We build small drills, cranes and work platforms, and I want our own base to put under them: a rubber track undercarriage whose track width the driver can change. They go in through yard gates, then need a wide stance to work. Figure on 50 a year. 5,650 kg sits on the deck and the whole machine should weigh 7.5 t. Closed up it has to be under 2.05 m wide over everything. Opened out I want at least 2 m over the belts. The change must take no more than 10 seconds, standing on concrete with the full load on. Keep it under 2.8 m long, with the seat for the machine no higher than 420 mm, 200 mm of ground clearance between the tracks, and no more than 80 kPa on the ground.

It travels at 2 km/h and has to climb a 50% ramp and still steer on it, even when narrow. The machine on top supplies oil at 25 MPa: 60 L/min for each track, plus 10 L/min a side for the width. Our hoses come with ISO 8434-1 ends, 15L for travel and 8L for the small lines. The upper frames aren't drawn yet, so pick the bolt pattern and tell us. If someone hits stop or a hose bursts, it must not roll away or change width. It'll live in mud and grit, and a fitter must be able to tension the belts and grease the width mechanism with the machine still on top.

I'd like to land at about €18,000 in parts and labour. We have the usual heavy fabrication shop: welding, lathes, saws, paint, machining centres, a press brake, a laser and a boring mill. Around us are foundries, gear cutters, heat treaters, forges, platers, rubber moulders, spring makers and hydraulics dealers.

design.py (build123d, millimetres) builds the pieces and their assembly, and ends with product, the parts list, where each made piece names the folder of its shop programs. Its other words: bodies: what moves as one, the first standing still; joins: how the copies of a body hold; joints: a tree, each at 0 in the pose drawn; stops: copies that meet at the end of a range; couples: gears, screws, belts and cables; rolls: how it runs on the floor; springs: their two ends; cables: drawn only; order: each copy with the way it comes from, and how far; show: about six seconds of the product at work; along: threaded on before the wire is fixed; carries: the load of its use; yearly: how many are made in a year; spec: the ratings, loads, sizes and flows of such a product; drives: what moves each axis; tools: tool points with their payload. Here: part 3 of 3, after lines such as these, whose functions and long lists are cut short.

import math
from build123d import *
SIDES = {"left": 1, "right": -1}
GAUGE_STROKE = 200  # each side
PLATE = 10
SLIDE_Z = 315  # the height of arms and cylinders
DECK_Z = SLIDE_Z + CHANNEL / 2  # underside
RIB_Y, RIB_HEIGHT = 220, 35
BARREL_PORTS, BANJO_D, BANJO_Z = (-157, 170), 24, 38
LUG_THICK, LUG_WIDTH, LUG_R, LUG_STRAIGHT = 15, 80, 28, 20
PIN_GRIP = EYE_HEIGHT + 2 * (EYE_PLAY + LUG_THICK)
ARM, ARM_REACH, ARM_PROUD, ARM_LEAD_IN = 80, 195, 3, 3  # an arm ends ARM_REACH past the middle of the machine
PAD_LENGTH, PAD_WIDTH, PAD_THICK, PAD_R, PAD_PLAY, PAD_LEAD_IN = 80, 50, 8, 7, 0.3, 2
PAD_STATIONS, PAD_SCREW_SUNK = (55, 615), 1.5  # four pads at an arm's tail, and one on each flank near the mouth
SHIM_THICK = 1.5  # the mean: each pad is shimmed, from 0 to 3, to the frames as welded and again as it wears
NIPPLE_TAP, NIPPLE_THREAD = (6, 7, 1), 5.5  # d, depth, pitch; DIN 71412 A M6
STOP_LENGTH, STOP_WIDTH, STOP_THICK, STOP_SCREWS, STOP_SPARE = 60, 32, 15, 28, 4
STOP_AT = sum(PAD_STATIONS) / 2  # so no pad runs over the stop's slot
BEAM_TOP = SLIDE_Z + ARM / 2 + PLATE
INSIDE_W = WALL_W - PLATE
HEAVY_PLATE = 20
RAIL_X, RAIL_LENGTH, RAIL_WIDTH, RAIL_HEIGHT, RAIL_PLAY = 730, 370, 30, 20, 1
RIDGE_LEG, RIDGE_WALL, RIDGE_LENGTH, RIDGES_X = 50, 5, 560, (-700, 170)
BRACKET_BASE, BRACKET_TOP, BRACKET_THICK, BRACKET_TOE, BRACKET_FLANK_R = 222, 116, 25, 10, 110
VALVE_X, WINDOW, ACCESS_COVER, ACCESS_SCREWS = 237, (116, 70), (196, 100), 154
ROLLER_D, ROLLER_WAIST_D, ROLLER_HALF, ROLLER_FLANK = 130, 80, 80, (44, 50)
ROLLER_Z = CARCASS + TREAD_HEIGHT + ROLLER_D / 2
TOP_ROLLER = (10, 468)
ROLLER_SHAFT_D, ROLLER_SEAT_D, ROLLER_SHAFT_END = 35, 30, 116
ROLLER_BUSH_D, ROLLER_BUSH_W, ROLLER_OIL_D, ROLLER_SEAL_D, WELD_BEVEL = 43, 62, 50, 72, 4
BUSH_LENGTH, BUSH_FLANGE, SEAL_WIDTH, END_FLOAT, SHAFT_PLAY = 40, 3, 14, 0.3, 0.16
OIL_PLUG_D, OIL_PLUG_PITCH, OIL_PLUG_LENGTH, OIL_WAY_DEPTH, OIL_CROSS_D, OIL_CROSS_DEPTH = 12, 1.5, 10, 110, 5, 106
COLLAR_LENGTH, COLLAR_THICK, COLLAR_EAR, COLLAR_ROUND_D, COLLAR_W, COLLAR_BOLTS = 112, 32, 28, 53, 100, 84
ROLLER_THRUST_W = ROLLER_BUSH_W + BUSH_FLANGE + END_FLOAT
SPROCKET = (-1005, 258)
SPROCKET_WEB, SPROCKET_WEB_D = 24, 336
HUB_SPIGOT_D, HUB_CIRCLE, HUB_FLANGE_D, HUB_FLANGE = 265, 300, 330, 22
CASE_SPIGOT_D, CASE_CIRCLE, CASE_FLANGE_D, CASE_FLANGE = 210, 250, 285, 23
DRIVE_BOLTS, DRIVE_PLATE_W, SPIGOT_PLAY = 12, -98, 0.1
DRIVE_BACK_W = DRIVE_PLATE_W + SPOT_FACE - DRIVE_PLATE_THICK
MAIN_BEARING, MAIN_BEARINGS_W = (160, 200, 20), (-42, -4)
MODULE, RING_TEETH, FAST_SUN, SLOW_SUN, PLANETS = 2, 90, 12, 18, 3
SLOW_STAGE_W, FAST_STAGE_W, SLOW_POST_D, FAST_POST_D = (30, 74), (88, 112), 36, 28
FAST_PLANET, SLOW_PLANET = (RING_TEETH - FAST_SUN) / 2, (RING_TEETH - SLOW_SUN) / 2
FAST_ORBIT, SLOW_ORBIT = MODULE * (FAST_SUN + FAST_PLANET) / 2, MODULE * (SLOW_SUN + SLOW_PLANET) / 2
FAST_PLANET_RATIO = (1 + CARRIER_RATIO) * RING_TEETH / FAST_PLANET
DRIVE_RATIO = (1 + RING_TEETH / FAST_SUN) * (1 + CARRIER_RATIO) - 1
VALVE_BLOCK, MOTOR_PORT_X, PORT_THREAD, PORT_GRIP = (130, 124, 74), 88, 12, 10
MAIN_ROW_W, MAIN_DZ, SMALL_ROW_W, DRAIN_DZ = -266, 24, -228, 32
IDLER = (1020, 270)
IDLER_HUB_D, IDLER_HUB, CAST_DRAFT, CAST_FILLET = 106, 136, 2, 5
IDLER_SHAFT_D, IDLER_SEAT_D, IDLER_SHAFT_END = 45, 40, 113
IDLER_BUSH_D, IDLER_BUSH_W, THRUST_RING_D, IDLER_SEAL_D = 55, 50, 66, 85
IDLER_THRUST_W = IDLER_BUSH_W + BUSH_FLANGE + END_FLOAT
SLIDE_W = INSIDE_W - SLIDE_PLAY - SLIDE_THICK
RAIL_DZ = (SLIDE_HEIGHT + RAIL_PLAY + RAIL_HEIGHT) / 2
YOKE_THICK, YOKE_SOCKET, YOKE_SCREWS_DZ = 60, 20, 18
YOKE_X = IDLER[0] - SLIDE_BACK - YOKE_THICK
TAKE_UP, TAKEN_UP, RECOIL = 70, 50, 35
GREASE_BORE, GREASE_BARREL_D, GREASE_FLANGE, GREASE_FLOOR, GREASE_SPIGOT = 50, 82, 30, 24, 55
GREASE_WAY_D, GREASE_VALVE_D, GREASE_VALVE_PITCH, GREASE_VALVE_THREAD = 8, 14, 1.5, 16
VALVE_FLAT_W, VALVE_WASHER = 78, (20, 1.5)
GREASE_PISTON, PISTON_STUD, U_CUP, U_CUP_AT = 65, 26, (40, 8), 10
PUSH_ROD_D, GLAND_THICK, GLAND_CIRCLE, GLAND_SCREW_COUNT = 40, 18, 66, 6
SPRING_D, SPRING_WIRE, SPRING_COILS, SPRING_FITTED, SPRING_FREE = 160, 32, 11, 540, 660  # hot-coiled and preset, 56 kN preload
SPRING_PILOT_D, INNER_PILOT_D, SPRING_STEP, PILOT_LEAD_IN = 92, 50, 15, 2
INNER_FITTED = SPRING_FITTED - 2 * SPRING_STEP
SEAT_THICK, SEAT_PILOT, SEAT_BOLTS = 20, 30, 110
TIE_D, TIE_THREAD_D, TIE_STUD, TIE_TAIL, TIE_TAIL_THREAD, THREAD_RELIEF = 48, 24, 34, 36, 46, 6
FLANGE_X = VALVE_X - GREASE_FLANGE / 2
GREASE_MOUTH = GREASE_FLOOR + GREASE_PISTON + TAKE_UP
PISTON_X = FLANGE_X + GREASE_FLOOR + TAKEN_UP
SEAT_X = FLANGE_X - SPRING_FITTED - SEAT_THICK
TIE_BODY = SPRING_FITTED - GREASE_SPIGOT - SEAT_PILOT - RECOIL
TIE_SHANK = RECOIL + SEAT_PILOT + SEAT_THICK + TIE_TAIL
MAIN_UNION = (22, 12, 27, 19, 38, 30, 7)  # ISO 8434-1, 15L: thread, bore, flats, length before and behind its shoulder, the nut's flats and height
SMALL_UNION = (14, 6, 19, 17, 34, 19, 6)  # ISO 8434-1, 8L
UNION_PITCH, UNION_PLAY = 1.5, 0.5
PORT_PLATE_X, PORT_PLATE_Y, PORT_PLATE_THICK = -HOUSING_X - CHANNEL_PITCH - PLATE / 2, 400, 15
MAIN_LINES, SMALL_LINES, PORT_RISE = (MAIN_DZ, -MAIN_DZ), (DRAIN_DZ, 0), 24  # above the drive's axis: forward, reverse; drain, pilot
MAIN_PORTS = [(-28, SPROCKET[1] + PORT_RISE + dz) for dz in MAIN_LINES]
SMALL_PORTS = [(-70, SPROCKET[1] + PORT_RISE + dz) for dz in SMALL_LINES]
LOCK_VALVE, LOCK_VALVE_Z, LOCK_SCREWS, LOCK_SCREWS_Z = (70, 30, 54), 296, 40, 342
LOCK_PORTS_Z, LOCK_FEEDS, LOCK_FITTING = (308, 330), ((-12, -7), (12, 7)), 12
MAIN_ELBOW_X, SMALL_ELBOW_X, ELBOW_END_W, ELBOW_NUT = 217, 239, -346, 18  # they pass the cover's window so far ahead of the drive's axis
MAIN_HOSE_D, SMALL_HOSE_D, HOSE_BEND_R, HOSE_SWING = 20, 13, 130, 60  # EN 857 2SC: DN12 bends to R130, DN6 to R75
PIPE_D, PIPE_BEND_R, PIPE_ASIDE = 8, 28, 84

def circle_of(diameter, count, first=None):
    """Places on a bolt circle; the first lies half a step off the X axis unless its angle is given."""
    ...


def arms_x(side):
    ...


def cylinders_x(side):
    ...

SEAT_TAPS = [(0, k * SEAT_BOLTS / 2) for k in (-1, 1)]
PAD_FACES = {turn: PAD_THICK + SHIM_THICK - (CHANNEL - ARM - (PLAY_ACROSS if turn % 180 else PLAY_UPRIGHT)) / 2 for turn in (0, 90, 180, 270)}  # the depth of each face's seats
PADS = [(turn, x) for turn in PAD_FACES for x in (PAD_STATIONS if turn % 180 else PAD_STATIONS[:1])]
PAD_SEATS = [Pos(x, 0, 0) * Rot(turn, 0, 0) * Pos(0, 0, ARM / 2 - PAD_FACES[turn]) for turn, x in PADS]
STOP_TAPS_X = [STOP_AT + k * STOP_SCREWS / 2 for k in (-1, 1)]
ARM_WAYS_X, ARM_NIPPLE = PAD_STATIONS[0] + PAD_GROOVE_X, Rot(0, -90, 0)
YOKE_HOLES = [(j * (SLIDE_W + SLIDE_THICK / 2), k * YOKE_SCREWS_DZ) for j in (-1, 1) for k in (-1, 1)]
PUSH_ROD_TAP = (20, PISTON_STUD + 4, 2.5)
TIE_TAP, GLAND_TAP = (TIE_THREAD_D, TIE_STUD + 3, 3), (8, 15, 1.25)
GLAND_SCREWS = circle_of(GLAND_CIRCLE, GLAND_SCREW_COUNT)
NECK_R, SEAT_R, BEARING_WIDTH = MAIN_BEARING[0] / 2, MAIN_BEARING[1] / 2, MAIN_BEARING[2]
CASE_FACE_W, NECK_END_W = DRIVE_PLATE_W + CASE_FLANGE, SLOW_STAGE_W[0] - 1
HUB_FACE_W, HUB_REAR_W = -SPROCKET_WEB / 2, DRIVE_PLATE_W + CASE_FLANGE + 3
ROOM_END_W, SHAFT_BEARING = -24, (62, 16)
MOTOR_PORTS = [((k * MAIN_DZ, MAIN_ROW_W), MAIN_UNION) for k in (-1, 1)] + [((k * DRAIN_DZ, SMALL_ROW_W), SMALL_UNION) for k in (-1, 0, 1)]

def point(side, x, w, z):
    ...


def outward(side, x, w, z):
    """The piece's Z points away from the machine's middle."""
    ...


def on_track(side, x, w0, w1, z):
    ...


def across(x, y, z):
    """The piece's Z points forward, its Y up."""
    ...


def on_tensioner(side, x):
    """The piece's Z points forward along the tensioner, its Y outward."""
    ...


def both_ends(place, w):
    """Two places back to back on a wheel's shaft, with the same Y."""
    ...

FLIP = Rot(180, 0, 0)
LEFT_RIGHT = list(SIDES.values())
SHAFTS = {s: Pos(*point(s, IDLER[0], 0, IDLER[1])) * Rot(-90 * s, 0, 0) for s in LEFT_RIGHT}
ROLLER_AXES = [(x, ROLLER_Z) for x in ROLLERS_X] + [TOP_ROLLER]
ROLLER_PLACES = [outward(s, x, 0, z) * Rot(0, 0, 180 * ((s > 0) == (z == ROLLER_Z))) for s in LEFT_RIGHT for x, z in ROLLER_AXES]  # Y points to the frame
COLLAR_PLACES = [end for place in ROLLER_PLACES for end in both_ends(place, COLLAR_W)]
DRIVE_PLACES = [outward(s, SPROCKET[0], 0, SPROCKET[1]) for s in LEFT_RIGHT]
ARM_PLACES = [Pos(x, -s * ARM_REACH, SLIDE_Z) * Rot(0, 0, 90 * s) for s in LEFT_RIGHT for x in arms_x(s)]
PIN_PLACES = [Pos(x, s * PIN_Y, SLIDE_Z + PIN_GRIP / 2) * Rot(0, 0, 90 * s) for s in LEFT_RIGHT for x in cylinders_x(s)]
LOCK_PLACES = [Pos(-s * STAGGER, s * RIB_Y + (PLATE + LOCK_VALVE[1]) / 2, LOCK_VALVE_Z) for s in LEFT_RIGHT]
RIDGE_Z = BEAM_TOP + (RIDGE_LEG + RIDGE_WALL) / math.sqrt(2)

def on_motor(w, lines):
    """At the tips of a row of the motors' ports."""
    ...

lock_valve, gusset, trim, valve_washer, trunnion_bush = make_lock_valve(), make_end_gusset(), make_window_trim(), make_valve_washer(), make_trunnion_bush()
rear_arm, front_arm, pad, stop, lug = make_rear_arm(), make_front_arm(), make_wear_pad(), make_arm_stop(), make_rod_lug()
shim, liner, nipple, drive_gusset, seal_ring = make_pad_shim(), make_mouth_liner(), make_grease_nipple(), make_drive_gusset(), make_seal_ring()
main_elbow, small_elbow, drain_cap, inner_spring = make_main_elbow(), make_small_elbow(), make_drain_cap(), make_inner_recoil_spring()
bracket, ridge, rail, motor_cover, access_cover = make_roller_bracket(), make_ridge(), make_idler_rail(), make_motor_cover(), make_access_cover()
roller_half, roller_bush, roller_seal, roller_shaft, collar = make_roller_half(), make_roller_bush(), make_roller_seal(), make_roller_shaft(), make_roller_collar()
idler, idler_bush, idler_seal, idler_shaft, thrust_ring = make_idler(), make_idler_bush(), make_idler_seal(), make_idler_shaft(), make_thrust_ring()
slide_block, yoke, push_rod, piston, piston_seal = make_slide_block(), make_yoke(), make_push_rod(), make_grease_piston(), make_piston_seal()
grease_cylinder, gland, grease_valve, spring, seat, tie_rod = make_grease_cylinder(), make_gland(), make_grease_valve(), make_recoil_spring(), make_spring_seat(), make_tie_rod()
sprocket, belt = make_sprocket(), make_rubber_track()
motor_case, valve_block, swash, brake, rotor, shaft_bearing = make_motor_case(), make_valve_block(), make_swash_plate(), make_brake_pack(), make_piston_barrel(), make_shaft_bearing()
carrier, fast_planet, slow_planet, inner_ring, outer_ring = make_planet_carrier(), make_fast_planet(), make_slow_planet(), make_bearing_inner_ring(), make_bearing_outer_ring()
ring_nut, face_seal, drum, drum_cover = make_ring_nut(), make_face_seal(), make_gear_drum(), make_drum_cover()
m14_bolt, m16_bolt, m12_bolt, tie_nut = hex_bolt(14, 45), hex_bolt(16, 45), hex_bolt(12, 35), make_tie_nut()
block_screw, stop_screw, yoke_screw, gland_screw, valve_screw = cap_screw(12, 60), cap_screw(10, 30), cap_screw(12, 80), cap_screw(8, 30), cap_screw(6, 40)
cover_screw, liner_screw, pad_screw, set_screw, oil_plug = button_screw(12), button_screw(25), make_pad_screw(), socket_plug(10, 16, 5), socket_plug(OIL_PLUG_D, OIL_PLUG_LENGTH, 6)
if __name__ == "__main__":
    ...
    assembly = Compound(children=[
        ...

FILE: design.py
        *[place * pad_seat * Pos(0, 0, SHIM_THICK + PAD_THICK - PAD_SCREW_SUNK) * pad_screw for place in ARM_PLACES for pad_seat in PAD_SEATS],  # Pad screw
        *[place * ARM_NIPPLE * nipple for place in ARM_PLACES],  # Arm nipple
        *[place * Pos(STOP_AT, 0, -ARM / 2) * FLIP * stop for place in ARM_PLACES],  # Arm stop
        *[place * Pos(x, 0, -ARM / 2 - STOP_THICK) * FLIP * stop_screw for place in ARM_PLACES for x in STOP_TAPS_X],  # Stop screw
        *[place * Pos(0, 0, z) * lug for place in PIN_PLACES for z in (-LUG_THICK, -PIN_GRIP)],  # Rod lug
        *[on_track(s, TOP_ROLLER[0], k * COLLAR_W - BRACKET_THICK / 2, k * COLLAR_W + BRACKET_THICK / 2, BEAM_TOP) * bracket for s in LEFT_RIGHT for k in (1, -1)],  # Roller bracket
        *[Pos(*point(s, x, 0, RIDGE_Z)) * Rot(-135, 0, 0) * ridge for s in LEFT_RIGHT for x in RIDGES_X],  # Ridge
        *[Pos(*point(s, RAIL_X, j * (INSIDE_W - RAIL_WIDTH / 2), IDLER[1] + k * RAIL_DZ)) * rail for s in LEFT_RIGHT for k in (1, -1) for j in (1, -1)],  # Idler rail

        *[end * roller_half for place in ROLLER_PLACES for end in both_ends(place, 0)],  # Roller half
        *[end * roller_bush for place in ROLLER_PLACES for end in both_ends(place, ROLLER_BUSH_W)],  # Roller bush
        *[end * roller_seal for place in ROLLER_PLACES for end in both_ends(place, ROLLER_HALF - SEAL_WIDTH)],  # Roller seal
        *[place * roller_shaft for place in ROLLER_PLACES],  # Roller shaft
        *[place * Pos(0, 0, ROLLER_SHAFT_END) * oil_plug for place in ROLLER_PLACES],  # Roller plug
        *[end * seal_ring for place in ROLLER_PLACES for end in both_ends(place, ROLLER_THRUST_W)],  # Seal ring
        *[place * collar for place in COLLAR_PLACES],  # Roller collar
        *[place * Pos(k * COLLAR_BOLTS / 2, 0, 0) * Rot(90, 0, 0) * m14_bolt for place in COLLAR_PLACES for k in (-1, 1)],  # Roller bolt

        *[SHAFTS[s] * idler for s in LEFT_RIGHT],  # Idler
        *[end * idler_bush for s in LEFT_RIGHT for end in both_ends(SHAFTS[s], IDLER_BUSH_W)],  # Idler bush
        *[end * idler_seal for s in LEFT_RIGHT for end in both_ends(SHAFTS[s], IDLER_HUB / 2 - SEAL_WIDTH)],  # Idler seal
        *[SHAFTS[s] * idler_shaft for s in LEFT_RIGHT],  # Idler shaft
        *[SHAFTS[s] * Pos(0, 0, IDLER_SHAFT_END) * oil_plug for s in LEFT_RIGHT],  # Idler plug
        *[end * thrust_ring for s in LEFT_RIGHT for end in both_ends(SHAFTS[s], IDLER_THRUST_W)],  # Thrust ring
        *[SHAFTS[s] * end * Pos(0, 0, SLIDE_W) * slide_block for s in LEFT_RIGHT for end in (Pos(), FLIP)],  # Slide block
        *[across(*point(s, YOKE_X, 0, IDLER[1])) * yoke for s in LEFT_RIGHT],  # Yoke
        *[across(*point(s, YOKE_X, w, IDLER[1] + z)) * FLIP * yoke_screw for s in LEFT_RIGHT for w, z in YOKE_HOLES],  # Yoke screw
        *[Pos(*point(s, YOKE_X + YOKE_SOCKET / 2, 0, IDLER[1] - PUSH_ROD_D / 2 - 16)) * FLIP * set_screw for s in LEFT_RIGHT],  # Set screw
        *[on_tensioner(s, PISTON_X + GREASE_PISTON) * push_rod for s in LEFT_RIGHT],  # Push rod
        *[on_tensioner(s, PISTON_X) * piston for s in LEFT_RIGHT],  # Grease piston
        *[on_tensioner(s, PISTON_X + U_CUP_AT + 1) * piston_seal for s in LEFT_RIGHT],  # Piston seal
        *[on_tensioner(s, FLANGE_X) * grease_cylinder for s in LEFT_RIGHT],  # Grease cylinder
        *[on_tensioner(s, FLANGE_X + GREASE_MOUTH) * gland for s in LEFT_RIGHT],  # Gland
        *[on_tensioner(s, FLANGE_X + GREASE_MOUTH + GLAND_THICK) * Pos(x, y) * gland_screw for s in LEFT_RIGHT for x, y in GLAND_SCREWS],  # Gland screw
        *[outward(s, VALVE_X, VALVE_FLAT_W, IDLER[1]) * valve_washer for s in LEFT_RIGHT],  # Valve washer
        *[outward(s, VALVE_X, VALVE_FLAT_W + VALVE_WASHER[1], IDLER[1]) * grease_valve for s in LEFT_RIGHT],  # Grease valve
        *[on_tensioner(s, FLANGE_X - SPRING_FITTED) * spring for s in LEFT_RIGHT],  # Recoil spring
        *[on_tensioner(s, FLANGE_X - SPRING_STEP - INNER_FITTED) * inner_spring for s in LEFT_RIGHT],  # Inner recoil spring
        *[on_tensioner(s, SEAT_X) * seat for s in LEFT_RIGHT],  # Spring seat
        *[on_tensioner(s, SEAT_X - HEAVY_PLATE) * Pos(x, y) * FLIP * m12_bolt for s in LEFT_RIGHT for x, y in SEAT_TAPS],  # Seat bolt
        *[on_tensioner(s, FLANGE_X - GREASE_SPIGOT - TIE_BODY) * tie_rod for s in LEFT_RIGHT],  # Tie rod
        *[on_tensioner(s, SEAT_X) * FLIP * tie_nut for s in LEFT_RIGHT],  # Tie nut

        *[place * motor_case for place in DRIVE_PLACES],  # Motor case
        *[place * valve_block for place in DRIVE_PLACES],  # Valve block
        *[place * swash for place in DRIVE_PLACES],  # Swash plate
        *[place * brake for place in DRIVE_PLACES],  # Brake pack
        *[place * rotor for place in DRIVE_PLACES],  # Piston barrel
        *[place * Pos(0, 0, ROOM_END_W) * shaft_bearing for place in DRIVE_PLACES],  # Shaft bearing
        *[place * carrier for place in DRIVE_PLACES],  # Planet carrier
        *[place * Rot(0, 0, 360 * k / PLANETS) * Pos(FAST_ORBIT, 0, FAST_STAGE_W[0]) * fast_planet for place in DRIVE_PLACES for k in range(PLANETS)],  # Fast planet
        *[place * Rot(0, 0, 360 * k / PLANETS) * Pos(SLOW_ORBIT, 0, SLOW_STAGE_W[0]) * slow_planet for place in DRIVE_PLACES for k in range(PLANETS)],  # Slow planet
        *[place * Pos(0, 0, w) * inner_ring for place in DRIVE_PLACES for w in MAIN_BEARINGS_W],  # Bearing inner ring
        *[place * Pos(0, 0, w) * outer_ring for place in DRIVE_PLACES for w in MAIN_BEARINGS_W],  # Bearing outer ring
        *[place * Pos(0, 0, MAIN_BEARINGS_W[1] + BEARING_WIDTH) * ring_nut for place in DRIVE_PLACES],  # Ring nut
        *[place * Pos(0, 0, CASE_FACE_W) * face_seal for place in DRIVE_PLACES],  # Face seal
        *[place * drum for place in DRIVE_PLACES],  # Gear drum
        *[place * drum_cover for place in DRIVE_PLACES],  # Drum cover
        *[place * Pos(x, y, DRIVE_BACK_W) * FLIP * m16_bolt for place in DRIVE_PLACES for x, y in circle_of(CASE_CIRCLE, DRIVE_BOLTS)],  # Drive bolt
        *[place * main_elbow for place in on_motor(MAIN_ROW_W, MAIN_LINES)],  # Main elbow
        *[place * small_elbow for place in on_motor(SMALL_ROW_W, SMALL_LINES)],  # Small elbow
        *[place * drain_cap for place in on_motor(SMALL_ROW_W, [-DRAIN_DZ])],  # Drain cap
        *[place * sprocket for place in DRIVE_PLACES],  # Sprocket
        *[place * Pos(x, y, SPROCKET_WEB / 2) * m14_bolt for place in DRIVE_PLACES for x, y in circle_of(HUB_CIRCLE, DRIVE_BOLTS)],  # Sprocket bolt
        *[on_track(s, 0, 0, 0, 0) * belt for s in LEFT_RIGHT],  # Rubber track
    ])


# ---------------------------------------------------------------- the product

S355, C45, ALLOY, BRONZE, STAINLESS = "structural steel S355", "steel C45", "alloy steel 42CrMo4", "phosphor bronze", "stainless steel 304"
YELLOW, GREY = "#d4ac22 paint", "#d0d0dc paint"
TRAVEL_DRIVE = "travel drive: axial piston motor 45 cm3, 25 MPa, with disc brake and planetary gearbox 50:1"
GAUGE_CYLINDER = "double-acting hydraulic cylinder 50/30 x 200, 25 MPa, with middle trunnions and an inductive switch M12 for full stroke"
MADE = {  # the bent beams and guards are of the cold-forming grade S355MC, and the springs of 51CrV4
    (S355, GREY): ["Deck", "Housing web", "Housing floor", "Housing mouth", "Long rib", "Short rib", "Block packer", "Cylinder saddle", "Cylinder cap", "Port plate"],
    (S355, YELLOW): ["Left beam", "Right beam", "Foot strip", "End plate", "End gusset", "Bulkhead", "Drive plate", "Drive gusset", "Left guard top", "Right guard top", "Guard bottom", "Cover tab", "Motor cover", "Access cover",
                     "Rear arm", "Front arm", "Arm stop", "Rod lug", "Roller bracket", "Ridge", "Idler rail", "Roller collar", "Slide block", "Yoke"],
    (STAINLESS, "steel"): ["Pad shim"],
    (ALLOY, YELLOW): ["Roller half", "Idler", "Sprocket"],
    (ALLOY, "zinc steel"): ["Cylinder pin", "Tie rod"],
    (ALLOY, "steel"): ["Roller shaft", "Idler shaft"],
    (C45, "steel"): ["Thrust ring", "Seal ring", "Grease piston"],
    (C45, "black paint"): ["Grease cylinder", "Gland", "Spring seat"],
    ("hardened shaft steel", "chrome"): ["Push rod"],
    (BRONZE, "bronze"): ["Roller bush", "Idler bush", "Mouth liner"],
    ("phosphor bronze with graphite plugs", "bronze"): ["Wear pad"],
    ("spring steel", "black paint"): ["Recoil spring", "Inner recoil spring"],
}
# Bolts are class 10.9 and socket screws 12.9. Thread locker holds them all but the covers', and the studs of piston and tie rod
SCREWS = {"Block screw": "ISO4762 M12x60", "Valve screw": "ISO4762 M6x40", "Motor cover screw": "ISO7380 M8x12", "Access cover screw": "ISO7380 M8x12", "Pad screw": "ISO10642 M6x16",
          "Stop screw": "ISO4762 M10x30", "Roller bolt": "ISO4017 M14x45", "Yoke screw": "ISO4762 M12x80", "Set screw": "ISO4026 M10x16", "Gland screw": "ISO4762 M8x30",
          "Seat bolt": "ISO4017 M12x35", "Tie nut": "ISO7040 M24", "Drive bolt": "ISO4017 M16x45", "Sprocket bolt": "ISO4017 M14x45", "Liner screw": "ISO7380 M8x25"}
PAINTED_OVER = ("Motor cover screw", "Access cover screw", "Roller bolt", "Sprocket bolt")
DRIVE_PARTS = {"Motor case": 29000, "Valve block": 9500, "Swash plate": 2600, "Brake pack": 1800, "Piston barrel": 5000, "Shaft bearing": 200, "Planet carrier": 2200, "Fast planet": 750,
               "Slow planet": 1000, "Bearing inner ring": 750, "Bearing outer ring": 500, "Ring nut": 370, "Face seal": 1000, "Gear drum": 27000, "Drum cover": 4800}  # grams


def thread(male, d, pitch, start, end):
    return {"male": male, "d": d, "pitch": pitch, "from": list(start), "to": list(end)}


def screw_in(name, size, length, grams):
    return {"bought": name, "material": "steel", "finish": "zinc steel", "grams": grams, "threads": [thread(True, *size, (0, 0, 0), (0, 0, -length))]}


def lock_nut(d, height, grams):
    return {"bought": f"bulkhead lock nut M{d}x{UNION_PITCH}", "material": "steel", "finish": "zinc steel", "grams": grams, "threads": [thread(False, d, UNION_PITCH, (0, 0, 0), (0, 0, height))]}


def on_port(name, d, grams):
    return {"bought": name, "material": "steel", "finish": "zinc steel", "grams": grams, "threads": [thread(False, d, UNION_PITCH, (-PORT_GRIP, 0, 0), (0, 0, 0))]}


pieces = {name: {"folder": name.lower().replace(" ", "_"), "material": material, "finish": finish} for (material, finish), names in MADE.items() for name in names}
pieces |= {name: {"bought": size, **({"finish": YELLOW} if name in PAINTED_OVER else {})} for name, size in SCREWS.items()}
pieces |= {name: {"bought": TRAVEL_DRIVE, "material": "steel", "grams": grams, "finish": YELLOW if name in ("Motor case", "Valve block", "Gear drum", "Drum cover") else "steel"} for name, grams in DRIVE_PARTS.items()}
pieces |= {
    "Rubber track": {"bought": "rubber track belt 400 x 72.5 x 74, steel cords and core bars, 72 Shore A", "material": "rubber NR", "finish": "#333335 rubber", "grams": 260000},
    "Cylinder barrel": {"bought": GAUGE_CYLINDER, "material": "steel", "finish": "#ecd070 paint", "grams": 4100},
    "Trunnion bush": {"bought": "dry wrapped bush 25 x 28, steel-backed PTFE, cut to 8", "material": "steel", "finish": "steel", "grams": 8},
    "Cylinder rod": {"bought": GAUGE_CYLINDER, "material": "steel", "finish": "chrome", "grams": 4100},
    "Circlip": {"bought": "circlip DIN 471 25 x 1.2", "material": "spring steel", "finish": "blackened steel", "grams": 2, "flexible": True},
    "Lock valve": {"bought": "double pilot-operated check valve G1/4, 35 MPa, with ISO 8434-1 8L fittings", "material": "steel", "finish": "zinc steel", "grams": 800},
    "Main union": screw_in("bulkhead union ISO 8434-1 15L, M22x1.5", (MAIN_UNION[0], UNION_PITCH), MAIN_UNION[4], 130),
    "Small union": screw_in("bulkhead union ISO 8434-1 8L, M14x1.5", (SMALL_UNION[0], UNION_PITCH), SMALL_UNION[4], 55),
    "Main union nut": lock_nut(MAIN_UNION[0], MAIN_UNION[-1], 22),
    "Small union nut": lock_nut(SMALL_UNION[0], SMALL_UNION[-1], 8),
    "Main elbow": on_port("hose end DKOL 15L, M22x1.5, long 90 degree swept elbow, for DN12 hose", MAIN_UNION[0], 250),
    "Small elbow": on_port("hose end DKOL 8L, M14x1.5, long 90 degree swept elbow, for DN6 hose", SMALL_UNION[0], 100),
    "Drain cap": on_port("blanking cap ISO 8434-1 8L, M14x1.5", SMALL_UNION[0], 25),
    "Liner nipple": screw_in("grease nipple DIN 71412 A M6x1", NIPPLE_TAP[::2], NIPPLE_THREAD, 3),
    "Arm nipple": screw_in("grease nipple DIN 71412 A M6x1", NIPPLE_TAP[::2], NIPPLE_THREAD, 3),
    "Pin nipple": screw_in("grease nipple DIN 71412 A M6x1", NIPPLE_TAP[::2], NIPPLE_THREAD, 3),
    "Window trim": {"bought": "clip-on edge trim for 4 mm plate", "material": "rubber EPDM", "finish": "black rubber", "grams": 10},
    "Valve washer": {"bought": "copper washer DIN 7603 A 14 x 20 x 1.5", "material": "copper", "finish": "copper", "grams": 2},
    "Roller plug": screw_in("oil plug DIN 906 M12x1.5", (OIL_PLUG_D, OIL_PLUG_PITCH), OIL_PLUG_LENGTH, 7),
    "Idler plug": screw_in("oil plug DIN 906 M12x1.5", (OIL_PLUG_D, OIL_PLUG_PITCH), OIL_PLUG_LENGTH, 7),
    "Grease valve": screw_in("track adjuster grease valve M14x1.5, hexagon 19", (GREASE_VALVE_D, GREASE_VALVE_PITCH), GREASE_VALVE_THREAD, 55),
    "Roller seal": {"bought": "triple-lip oil and mud seal 52 x 72 x 14", "material": "rubber NBR", "finish": "black rubber", "grams": 90},
    "Idler seal": {"bought": "triple-lip oil and mud seal 66 x 85 x 14", "material": "rubber NBR", "finish": "black rubber", "grams": 120},
    "Piston seal": {"bought": "U-cup piston seal 50 x 40 x 7", "material": "TPU", "finish": "blue plastic", "grams": 6},
}
pieces["Motor case"]["threads"] = [thread(False, 16, 2, (x, y, DRIVE_PLATE_W), (x, y, CASE_FACE_W)) for x, y in circle_of(CASE_CIRCLE, DRIVE_BOLTS)]
pieces["Valve block"]["threads"] = [thread(True, d, UNION_PITCH, (MOTOR_PORT_X - PORT_THREAD, y, w), (MOTOR_PORT_X, y, w)) for (y, w), (d, *_) in MOTOR_PORTS]
pieces["Gear drum"]["threads"] = [thread(False, 14, 2, (x, y, HUB_FACE_W), (x, y, HUB_FACE_W - HUB_FLANGE)) for x, y in circle_of(HUB_CIRCLE, DRIVE_BOLTS)]
pieces["Tie rod"]["threads"] = [thread(True, TIE_THREAD_D, 3, (0, 0, -TIE_SHANK), (0, 0, TIE_TAIL_THREAD - TIE_SHANK)), thread(True, TIE_THREAD_D, 3, (0, 0, TIE_BODY + THREAD_RELIEF), (0, 0, TIE_BODY + TIE_STUD))]
pieces["Grease cylinder"]["threads"] = [thread(False, TIE_THREAD_D, 3, (0, 0, -GREASE_SPIGOT), (0, 0, TIE_TAP[1] - GREASE_SPIGOT))]
pieces["Grease piston"]["threads"] = [thread(True, 20, 2.5, (0, 0, GREASE_PISTON + THREAD_RELIEF), (0, 0, GREASE_PISTON + PISTON_STUD))]
pieces["Push rod"]["threads"] = [thread(False, 20, 2.5, (0, 0, 0), (0, 0, PUSH_ROD_TAP[1]))]

UP, DOWN, FRONT, BACK = [0, 0, 1], [0, 0, -1], [1, 0, 0], [-1, 0, 0]


def copies(name, group=0, count=1):
    """The names of one group's copies, where each group has so many."""
    return [f"{name}-{group * count + k + 1}" for k in range(count)]


def put(names, way=None, travel=40):
    names = [names] if isinstance(names, str) else names
    return {"put": names, "from": way, "travel": travel} if way else {"put": names}


def hinge(name, on, at, moves=None):
    return {"name": name, "type": "hinge", "on": on, "moves": moves or name, "at": at, "axis": [0, 1, 0]}


def cable_points(body, points):
    return [[body, [round(v, 1) for v in at], [round(v, 3) for v in way]] for at, way in points]


def bent(body, corners, radius):
    """The points of a pipe that runs straight between corners and turns there on a radius."""
    corners = [Vector(*corner) for corner in corners]
    ways = [(b - a).normalized() for a, b in zip(corners, corners[1:])]
    points = [(corners[0], ways[0])]
    for corner, before, after in zip(corners[1:], ways, ways[1:]):
        reach = radius * math.tan(math.radians(before.get_angle(after)) / 2)
        points += [(corner - before * reach, before), (corner + after * reach, after)]
    return cable_points(body, points + [(corners[-1], ways[-1])])

def hose(body, side, elbow_x, dz, port, union_sizes):
    """From its elbow it swings rearward in two arcs, turns forward in a free loop that rolls as the gauge closes, and runs out to its union.
    The main hoses' legs are 260 apart, so no bend of theirs is under R130; the small hoses lie inside them, at R98 or more"""
    sine, cosine = math.sin(math.radians(HOSE_SWING)), math.cos(math.radians(HOSE_SWING))
    x, z, first_r = SPROCKET[0] + elbow_x, SPROCKET[1] + dz, HOSE_BEND_R + elbow_x - MAIN_ELBOW_X
    swing = [(point(side, x - r * (1 - cosine), ELBOW_END_W - r * sine, z), way) for r, way in ((0, (0, -side, 0)), (first_r, (-sine, -side * cosine, 0)), (2 * HOSE_BEND_R, (0, -side, 0)))]
    loop_y = abs(swing[-1][0][1]) - GAUGE_STROKE / 2
    fixed_leg = [((PORT_PLATE_X + port[0], side * y, port[1]), (0, side, 0)) for y in (loop_y, PORT_PLATE_Y - union_sizes[3])]
    return cable_points(body, swing) + cable_points("frame", fixed_leg)


def travelled(distance):
    """The machine rolls so far: the belts turn all of its rollers."""
    turn = round(math.degrees(2 * distance / ROLLER_D))
    return {"roll": distance} | {f"{hand} roller {k + 1}": turn for hand in SIDES for k in range(len(ROLLER_AXES))}


bodies, joins, joints, stops, couples, springs, drives, cables, order = {"frame": []}, [], [], [], [], [], [], [], []

# The centre frame is MAG-welded round mandrels that keep its channels straight: each floor to its middle web, then to the outer webs, by fillets;
# the deck to all webs by slot welds, the last of which lie beside the liners.
webs, saddles, long_ribs, short_ribs, packers = (copies(name, count=count) for name, count in (("Housing web", 6), ("Cylinder saddle", 4), ("Long rib", 2), ("Short rib", 2), ("Block packer", 2)))
order += [put("Deck-1"), put(saddles, DOWN), put(long_ribs + short_ribs + packers, DOWN, 60)]
for h, housing in enumerate(("rear housing", "front housing")):
    order += [{"group": housing, "steps": [put(f"Housing floor-{h + 1}"), put(webs[3 * h + 1], UP), put([webs[3 * h], webs[3 * h + 2]], UP)]}, put(f"@{housing}", DOWN, 60)]
    joins += [[name, f"Housing floor-{h + 1}", "weld"] for name in webs[3 * h:3 * h + 3]]
joins += [[name, "Deck-1", "weld"] for name in webs + saddles + long_ribs + short_ribs + packers + copies("Housing mouth", count=4)]
for n in (0, 1):
    for name, h in ((packers[n], n), (short_ribs[n], 1 - n)):
        joins += [[name, saddles[2 * n + h], "weld"], [name, webs[2 + h], "weld"], [long_ribs[n], saddles[2 * n + h], "weld"]]
joins += [[f"Housing mouth-{2 * n + h + 1}", name, "weld"] for n in (0, 1) for h in (0, 1) for name in (webs[3 * h], webs[3 * h + 2], f"Housing floor-{h + 1}")]
joins += [[name, webs[0], "weld"] for name in copies("Port plate", count=2)]
order += [put(copies("Housing mouth", n, 2), [0, s, 0]) for n, s in enumerate(LEFT_RIGHT)]
order += [put(copies("Port plate", count=2), BACK), put(copies("Lock valve", count=2), DOWN, 70), put(copies("Valve screw", count=4), [0, 1, 0], 45)]

for n, (hand, s) in enumerate(SIDES.items()):
    def own(name, count=1):
        return copies(name, n, count)

    def one(name):
        return f"{name}-{n + 1}"

    out, inward, side = [0, s, 0], [0, -s, 0], f"{hand} side"
    beam, guard_top = f"{hand.title()} beam-1", f"{hand.title()} guard top-1"
    gauge, travel, recoil, take_up, idler_hinge = (f"{hand} {name}" for name in ("gauge", "travel", "recoil", "take-up", "idler"))
    bulkheads, tabs, rails, lugs = own("Bulkhead", 3), own("Cover tab", 4), own("Idler rail", 4), own("Rod lug", 4)

    # The side frame is MAG-welded with fillets, in a jig that holds both arms parallel; the rails also have plug welds through the walls.
    steps = [put(beam), put(bulkheads + [one("End gusset")], DOWN, 200), put(rails, FRONT, 400), put([one("Rear arm"), one("Front arm")], inward, 270), put(own("Foot strip", 2), DOWN), put(one("End plate"), BACK),
             put(one("Drive plate"), BACK), put(own("Drive gusset", 2), out), put(guard_top, UP, 200), put(one("Guard bottom"), DOWN, 200), put(tabs, inward), put(lugs, inward), put(own("Roller bracket", 2) + own("Ridge", 2), UP)]
    joins += [[name, beam, "weld"] for name in bulkheads + rails + lugs + own("Foot strip", 2) + own("Roller bracket", 2) + own("Ridge", 2) + [one("Rear arm"), one("Front arm"), one("End plate"), one("End gusset")]]
    joins += [[one("Front arm"), name, "weld"] for name in bulkheads[1:]] + [[one(name), one("End plate"), "weld"] for name in ("Drive plate", "End gusset")] + [[guard_top, one("Guard bottom"), "weld"]]
    joins += [[copy, one(name), "weld"] for copy in own("Drive gusset", 2) for name in ("Drive plate", "End plate")]
    for half, half_tabs in ((guard_top, tabs[:2]), (one("Guard bottom"), tabs[2:])):
        joins += [[half, name, "weld"] for name in half_tabs + [one("Drive plate"), one("End plate")]]
    bodies[side] = [name for step in steps for name in step["put"]]

    # Tensioner: a press squeezes the springs while the nut goes on, then the whole is lifted into the beam
    steps += [{"group": f"{hand} piston", "steps": [put(one("Grease piston")), put(one("Piston seal"), BACK, 25), put(one("Push rod"), FRONT)]},
              {"group": f"{hand} tensioner", "steps": [
                  put(one("Grease cylinder")), put(f"@{hand} piston", FRONT, 90), put(one("Gland"), FRONT, 460), put(own("Gland screw", GLAND_SCREW_COUNT), FRONT, 35), put(one("Tie rod"), BACK),
                  put(one("Inner recoil spring"), BACK, 600), put(one("Recoil spring"), BACK, 610), put(one("Spring seat"), BACK, 90), put(one("Tie nut"), BACK)]},
              put(f"@{hand} tensioner", DOWN, 200), put(own("Seat bolt", 2), BACK), put(one("Valve washer"), out, 60), put(one("Grease valve"), out, 70)]
    bodies[recoil] = [one("Grease cylinder"), one("Gland"), one("Valve washer"), one("Grease valve"), one("Tie rod"), one("Tie nut"), *own("Gland screw", GLAND_SCREW_COUNT)]
    bodies[take_up] = [one(name) for name in ("Grease piston", "Piston seal", "Push rod", "Yoke", "Set screw", "Idler shaft", "Idler plug")] + own("Slide block", 2) + own("Thrust ring", 2) + own("Yoke screw", 4)
    joints += [{"name": gauge, "type": "slide", "on": "frame", "moves": side, "at": [arms_x(s)[0], 0, SLIDE_Z], "axis": out, "range": [-GAUGE_STROKE, 0]},
               {"name": recoil, "type": "slide", "on": side, "moves": recoil, "at": point(s, SEAT_X + SEAT_THICK, 0, IDLER[1]), "axis": FRONT, "range": [-RECOIL, 0]},
               {"name": take_up, "type": "slide", "on": recoil, "moves": take_up, "at": point(s, PISTON_X + GREASE_PISTON / 2, 0, IDLER[1]), "axis": FRONT, "range": [-TAKEN_UP, TAKE_UP - TAKEN_UP],
                "holds_by": "load"},  # grease that the valve shuts in holds it against the belt
               hinge(idler_hinge, take_up, point(s, IDLER[0], 0, IDLER[1]))]
    # The cylinders end the gauge's stroke; the arm stops meet their slots' ends 4 mm later, if a pin is out.
    stops += [{"joint": gauge, "at": at, "between": [own("Cylinder rod", 2)[0], own("Cylinder barrel", 2)[0]]} for at in (-GAUGE_STROKE, 0)]
    stops += [{"joint": recoil, "at": at, "between": [one(name), one("Spring seat")]} for at, name in ((-RECOIL, "Tie rod"), (0, "Tie nut"))]
    stops += [{"joint": take_up, "at": at, "between": [one("Grease piston"), one(name)]} for at, name in ((-TAKEN_UP, "Grease cylinder"), (TAKE_UP - TAKEN_UP, "Gland"))]
    springs += [{"copy": one(name), "from": [side, point(s, FLANGE_X - SPRING_FITTED + step, 0, IDLER[1])], "to": [recoil, point(s, FLANGE_X - step, 0, IDLER[1])]}
                for name, step in (("Recoil spring", 0), ("Inner recoil spring", SPRING_STEP))]

    # Idler
    def both(name, travel, group=n):
        return [put(copy, way, travel) for copy, way in zip(copies(name, group, 2), (out, inward))]

    steps += [{"group": idler_hinge, "steps": [put(one("Idler")), *both("Idler bush", 70), *both("Idler seal", 20), put(one("Idler shaft"), out, 200), *both("Thrust ring", 70), *both("Slide block", 50),
                                               put(one("Idler plug"), out, 15), put(one("Yoke"), BACK), put(own("Yoke screw", 4), BACK, 85)]},
              put(f"@{idler_hinge}", FRONT, 400), put(one("Set screw"), DOWN)]
    bodies[idler_hinge] = [one("Idler"), *own("Idler bush", 2), *own("Idler seal", 2)]
    joins += [[name, one("Idler"), "press"] for name in bodies[idler_hinge][1:]] + [[name, one("Idler shaft"), "press"] for name in own("Thrust ring", 2) + own("Slide block", 2)]

    # Rollers: the halves are MAG-welded at the waist before they are hardened
    for k, (x, z) in enumerate(ROLLER_AXES):
        r, roller = n * len(ROLLER_AXES) + k, f"{hand} roller {k + 1}"
        halves, shaft, plug, way = copies("Roller half", r, 2), f"Roller shaft-{r + 1}", f"Roller plug-{r + 1}", DOWN if z == ROLLER_Z else UP
        steps += [{"group": roller, "steps": [put(halves[0]), put(halves[1], inward), *both("Roller bush", 70, r), *both("Roller seal", 20, r), put(shaft, out, 210), *both("Seal ring", 60, r),
                                              *both("Roller collar", 40, r), put(plug, out, 15)]},
                  put(f"@{roller}", way, 70), put(copies("Roller bolt", r, 4), way, 50)]
        bodies[roller] = halves + copies("Roller bush", r, 2) + copies("Roller seal", r, 2)
        bodies[side] += [shaft, plug, *copies("Seal ring", r, 2), *copies("Roller collar", r, 2), *copies("Roller bolt", r, 4)]
        joins += [[*halves, "weld"]] + [[copy, half, "press"] for name in ("Roller bush", "Roller seal") for copy, half in zip(copies(name, r, 2), halves)]
        joins += [[copy, shaft, "press"] for name in ("Seal ring", "Roller collar") for copy in copies(name, r, 2)]
        joints += [hinge(roller, side, point(s, x, 0, z))]

    # Travel drive: motor shaft, fast planets on their carrier, slow planets on the case, ring gear, sprocket, belt
    fixed = [one(name) for name in ("Motor case", "Valve block", "Swash plate", "Brake pack", "Shaft bearing", "Ring nut", "Face seal")] + own("Bearing inner ring", 2)
    turning = [one("Gear drum"), one("Drum cover"), *own("Bearing outer ring", 2)]
    motor, planet_carrier = f"{hand} motor", f"{hand} carrier"
    bodies |= {travel: turning + [one("Sprocket"), *own("Sprocket bolt", DRIVE_BOLTS)], motor: [one("Piston barrel")], planet_carrier: [one("Planet carrier")]}
    joints += [hinge(name, side, point(s, SPROCKET[0], w, SPROCKET[1])) for name, w in ((travel, 0), (motor, ROOM_END_W), (planet_carrier, sum(SLOW_STAGE_W) / 2))]
    for name, on, orbit, stage, ratio in (("Fast planet", planet_carrier, FAST_ORBIT, FAST_STAGE_W, FAST_PLANET_RATIO), ("Slow planet", side, SLOW_ORBIT, SLOW_STAGE_W, RING_TEETH / SLOW_PLANET)):
        for k, copy in enumerate(own(name, PLANETS)):
            planet = f"{hand} {name.lower()} {k + 1}"
            bodies[planet] = [copy]
            joints += [hinge(planet, on, list((DRIVE_PLACES[n] * Rot(0, 0, 360 * k / PLANETS) * Pos(orbit, 0, sum(stage) / 2)).position))]
            couples += [{"follows": planet, "drive": travel, "ratio": ratio, "between": [copy, one("Gear drum")], "unit": True}]
    couples += [{"follows": motor, "drive": f"{hand} fast planet 1", "ratio": -DRIVE_RATIO / FAST_PLANET_RATIO, "between": [one("Piston barrel"), own("Fast planet", PLANETS)[0]], "unit": True},
                {"follows": planet_carrier, "drive": f"{hand} slow planet 1", "ratio": -SLOW_PLANET / SLOW_SUN, "between": [one("Planet carrier"), own("Slow planet", PLANETS)[0]], "unit": True},
                {"follows": idler_hinge, "drive": travel, "between": [one("Idler"), one("Sprocket")], "belt": one("Rubber track")}]
    steps += [put(fixed + turning + [one("Piston barrel"), one("Planet carrier")] + own("Fast planet", PLANETS) + own("Slow planet", PLANETS), out, 400), put(own("Drive bolt", DRIVE_BOLTS), inward, 50),
              put(one("Sprocket"), out, 200), put(own("Sprocket bolt", DRIVE_BOLTS), out, 50)]
    drives += [{"joint": travel, "by": [one("Motor case"), one("Piston barrel")], "rated": 7400, "peak": 7400, "speed": 153, "brake": True},  # 45 cm3 x 25 MPa x 50 x 0.83; 2 km/h
               # Closing under full load at a standstill on concrete takes 46 kN: 30 at the ground (friction 0.8), 16 at the greased bronze (0.15).
               {"joint": gauge, "by": [own("Cylinder barrel", 2)[0], own("Cylinder rod", 2)[0]], "rated": 62000, "peak": 62000, "speed": 30, "brake": True}]

    # Shims and wear pads, face by face
    for turn in PAD_FACES:
        way = [round(v) for v in Plane(ARM_PLACES[2 * n] * Rot(turn, 0, 0)).z_dir]
        steps += [put([copy for copy, (face, _) in zip(own(name, 2 * len(PADS)), 2 * PADS) if face == turn], way, 20) for name in ("Pad shim", "Wear pad", "Pad screw")]
    steps += [put(own("Arm nipple", 2), inward, 10)]

    # Cylinders under the deck, then the side frame onto them
    order += [put(own("Trunnion bush", 4)[::2], DOWN, 60)]
    order += [put([barrel_copy, rod_copy], DOWN, 100) for barrel_copy, rod_copy in zip(own("Cylinder barrel", 2), own("Cylinder rod", 2))]
    for k, (cap_copy, bush_copy) in enumerate(zip(own("Cylinder cap", 2), own("Trunnion bush", 4)[1::2])):
        order += [{"group": f"{hand} cap {k + 1}", "steps": [put(cap_copy), put(bush_copy, DOWN, 20)]}, put(f"@{hand} cap {k + 1}", DOWN, 50)]
    order += [put(own("Block screw", 8), DOWN, 75),
              put(own("Main union", 2) + own("Small union", 2), inward, 45), put(own("Main union nut", 2) + own("Small union nut", 2), out, 30),
              {"group": side, "steps": steps}, put(f"@{side}", out, 720), put(own("Arm stop", 2), DOWN), put(own("Stop screw", 4), DOWN), put(own("Cylinder pin", 2), UP, 90), put(own("Pin nipple", 2), UP, 10), put(own("Circlip", 2), DOWN, 15),
              put(own("Mouth liner", 4), out, 80), put(own("Liner screw", 8), out, 30), put(own("Liner nipple", 4), out, 10),
              {"put": own("Main elbow", 2) + own("Small elbow", 2) + [one("Drain cap")], "path": [[PORT_GRIP + 1, 0, 0], [0, -s * 120, 0]]},
              {"put": [one("Rubber track")], "in_place": "wound"},  # it is endless, and is levered over sprocket and idler with the take-up run back
              {"group": f"{hand} cover", "steps": [put(one("Motor cover")), put(one("Window trim"), FRONT, 70)]},
              put(f"@{hand} cover", inward, 20), put(own("Motor cover screw", 4), inward, 20), put(one("Access cover"), out, 20), put(own("Access cover screw", 2), out, 20)]
    joins += [[clip, copy, "snap"] for clip, copy in zip(own("Circlip", 2), own("Cylinder pin", 2))]
    joins += [[copy, block, "press"] for k, name in enumerate(("Cylinder saddle", "Cylinder cap")) for copy, block in zip(own("Trunnion bush", 4)[k::2], own(name, 2))]
    bodies[side] += fixed + [one(name) for name in ("Recoil spring", "Inner recoil spring", "Spring seat", "Rubber track", "Motor cover", "Window trim", "Access cover", "Drain cap")]
    bodies[side] += [copy for name in ("Pad shim", "Wear pad", "Pad screw") for copy in own(name, 2 * len(PADS))]
    bodies[side] += [copy for name, count in (("Seat bolt", 2), ("Drive bolt", DRIVE_BOLTS), ("Arm nipple", 2), ("Arm stop", 2), ("Stop screw", 4), ("Cylinder rod", 2), ("Cylinder pin", 2),
                                              ("Circlip", 2), ("Pin nipple", 2), ("Main elbow", 2), ("Small elbow", 2), ("Motor cover screw", 4), ("Access cover screw", 2)) for copy in own(name, count)]

    # Hoses from the motor to the port plate
    for d, elbow_x, lines, ports, union_sizes in ((MAIN_HOSE_D, MAIN_ELBOW_X, MAIN_LINES, MAIN_PORTS, MAIN_UNION), (SMALL_HOSE_D, SMALL_ELBOW_X, SMALL_LINES, SMALL_PORTS, SMALL_UNION)):
        cables += [{"d": d, "finish": "black rubber", "through": hose(side, s, elbow_x, dz, port, union_sizes)} for dz, port in zip(lines, ports)]

    # Steel pipes from the lock valve to both ports of both cylinders
    lock_x, lock_y, _ = LOCK_PLACES[n].position
    pipes = []
    for end, x in zip((-1, 1), cylinders_x(s)):
        for port_y in (s * (RIB_Y + port) for port in BARREL_PORTS):
            under_rib, run_x = port_y < lock_y, x - end * PIPE_ASIDE
            z = LOCK_PORTS_Z[0 if under_rib else 1]
            pipes += [[(lock_x + end * (LOCK_VALVE[0] / 2 + LOCK_FITTING), lock_y, z), (run_x, lock_y, z), *[(run_x, lock_y - 2 * PIPE_BEND_R, z)] * under_rib,
                       (run_x, port_y, SLIDE_Z + BANJO_Z), (x - end * BANJO_D / 2, port_y, SLIDE_Z + BANJO_Z)]]
    cables += [{"d": PIPE_D, "finish": "white paint", "through": bent("frame", corners, PIPE_BEND_R)} for corners in pipes]

product = {
    "name": "Variable-gauge rubber track undercarriage",
    "yearly": 50,
    "pieces": pieces,
    "bodies": bodies,
    "joins": joins,
    "joints": joints,
    "stops": stops,
    "couples": couples,
    "springs": springs,
    "drives": drives,
    # The only electrics are the gauge cylinders' switches, whose M12 plugs take the host's cables.
    # The host's pumps, valves and stop button feed the unions and the lock valves with oil.
    # Travel A and B, 25 MPa, 60 L/min a side: 15L unions, 12 mm hoses, the motor's counterbalance valve; their pressure also lifts the brake.
    # Case drain and two-speed pilot, 3.5 MPa at most: 8L unions, 6 mm hoses.
    # Gauge out and in, 25 MPa, 7 L/min a side: the two 8L fittings under the lock valve, 8 x 1.5 pipes, both cylinders of that side.
    # The stop button dumps the host's pilot pressure: its spools centre, the brakes close and the lock valves hold the gauge.
    "cables": cables,
    "order": order,
    "rolls": {"along": FRONT, "wheels": [["left travel", "Sprocket-1"], ["right travel", "Sprocket-2"]]},  # it rolls on its belts, which the sprockets drive
    "tools": [{"on": "Deck-1", "at": [0, 0, DECK_Z + PLATE], "payload_kg": 5650}],  # the middle of the host's seat
    "carries": [{"on": ["Deck-1"], "newtons": 55400}],
    "show": [{"move": {"left gauge": -GAUGE_STROKE, "right gauge": -GAUGE_STROKE}, "seconds": 1.5},
             {"move": travelled(900), "seconds": 2},
             {"move": {"left gauge": 0, "right gauge": 0}, "seconds": 1.5},
             {"move": travelled(0), "seconds": 2}],
    "spec": {
        "grams": 1840000,
        "loads": [{"in": "Grease cylinder-1", "bar": 480}],  # the springs' force at full recoil
        "flows": [{"of": "hydraulic oil", "bar": 250, "in": [PORT_PLATE_X + x, PORT_PLATE_Y + MAIN_UNION[4] - 2, z], "out": [PORT_PLATE_X + x, PORT_PLATE_Y - MAIN_UNION[3] + 2, z], "bore": 10}
                  for x, z in MAIN_PORTS],
    },
}
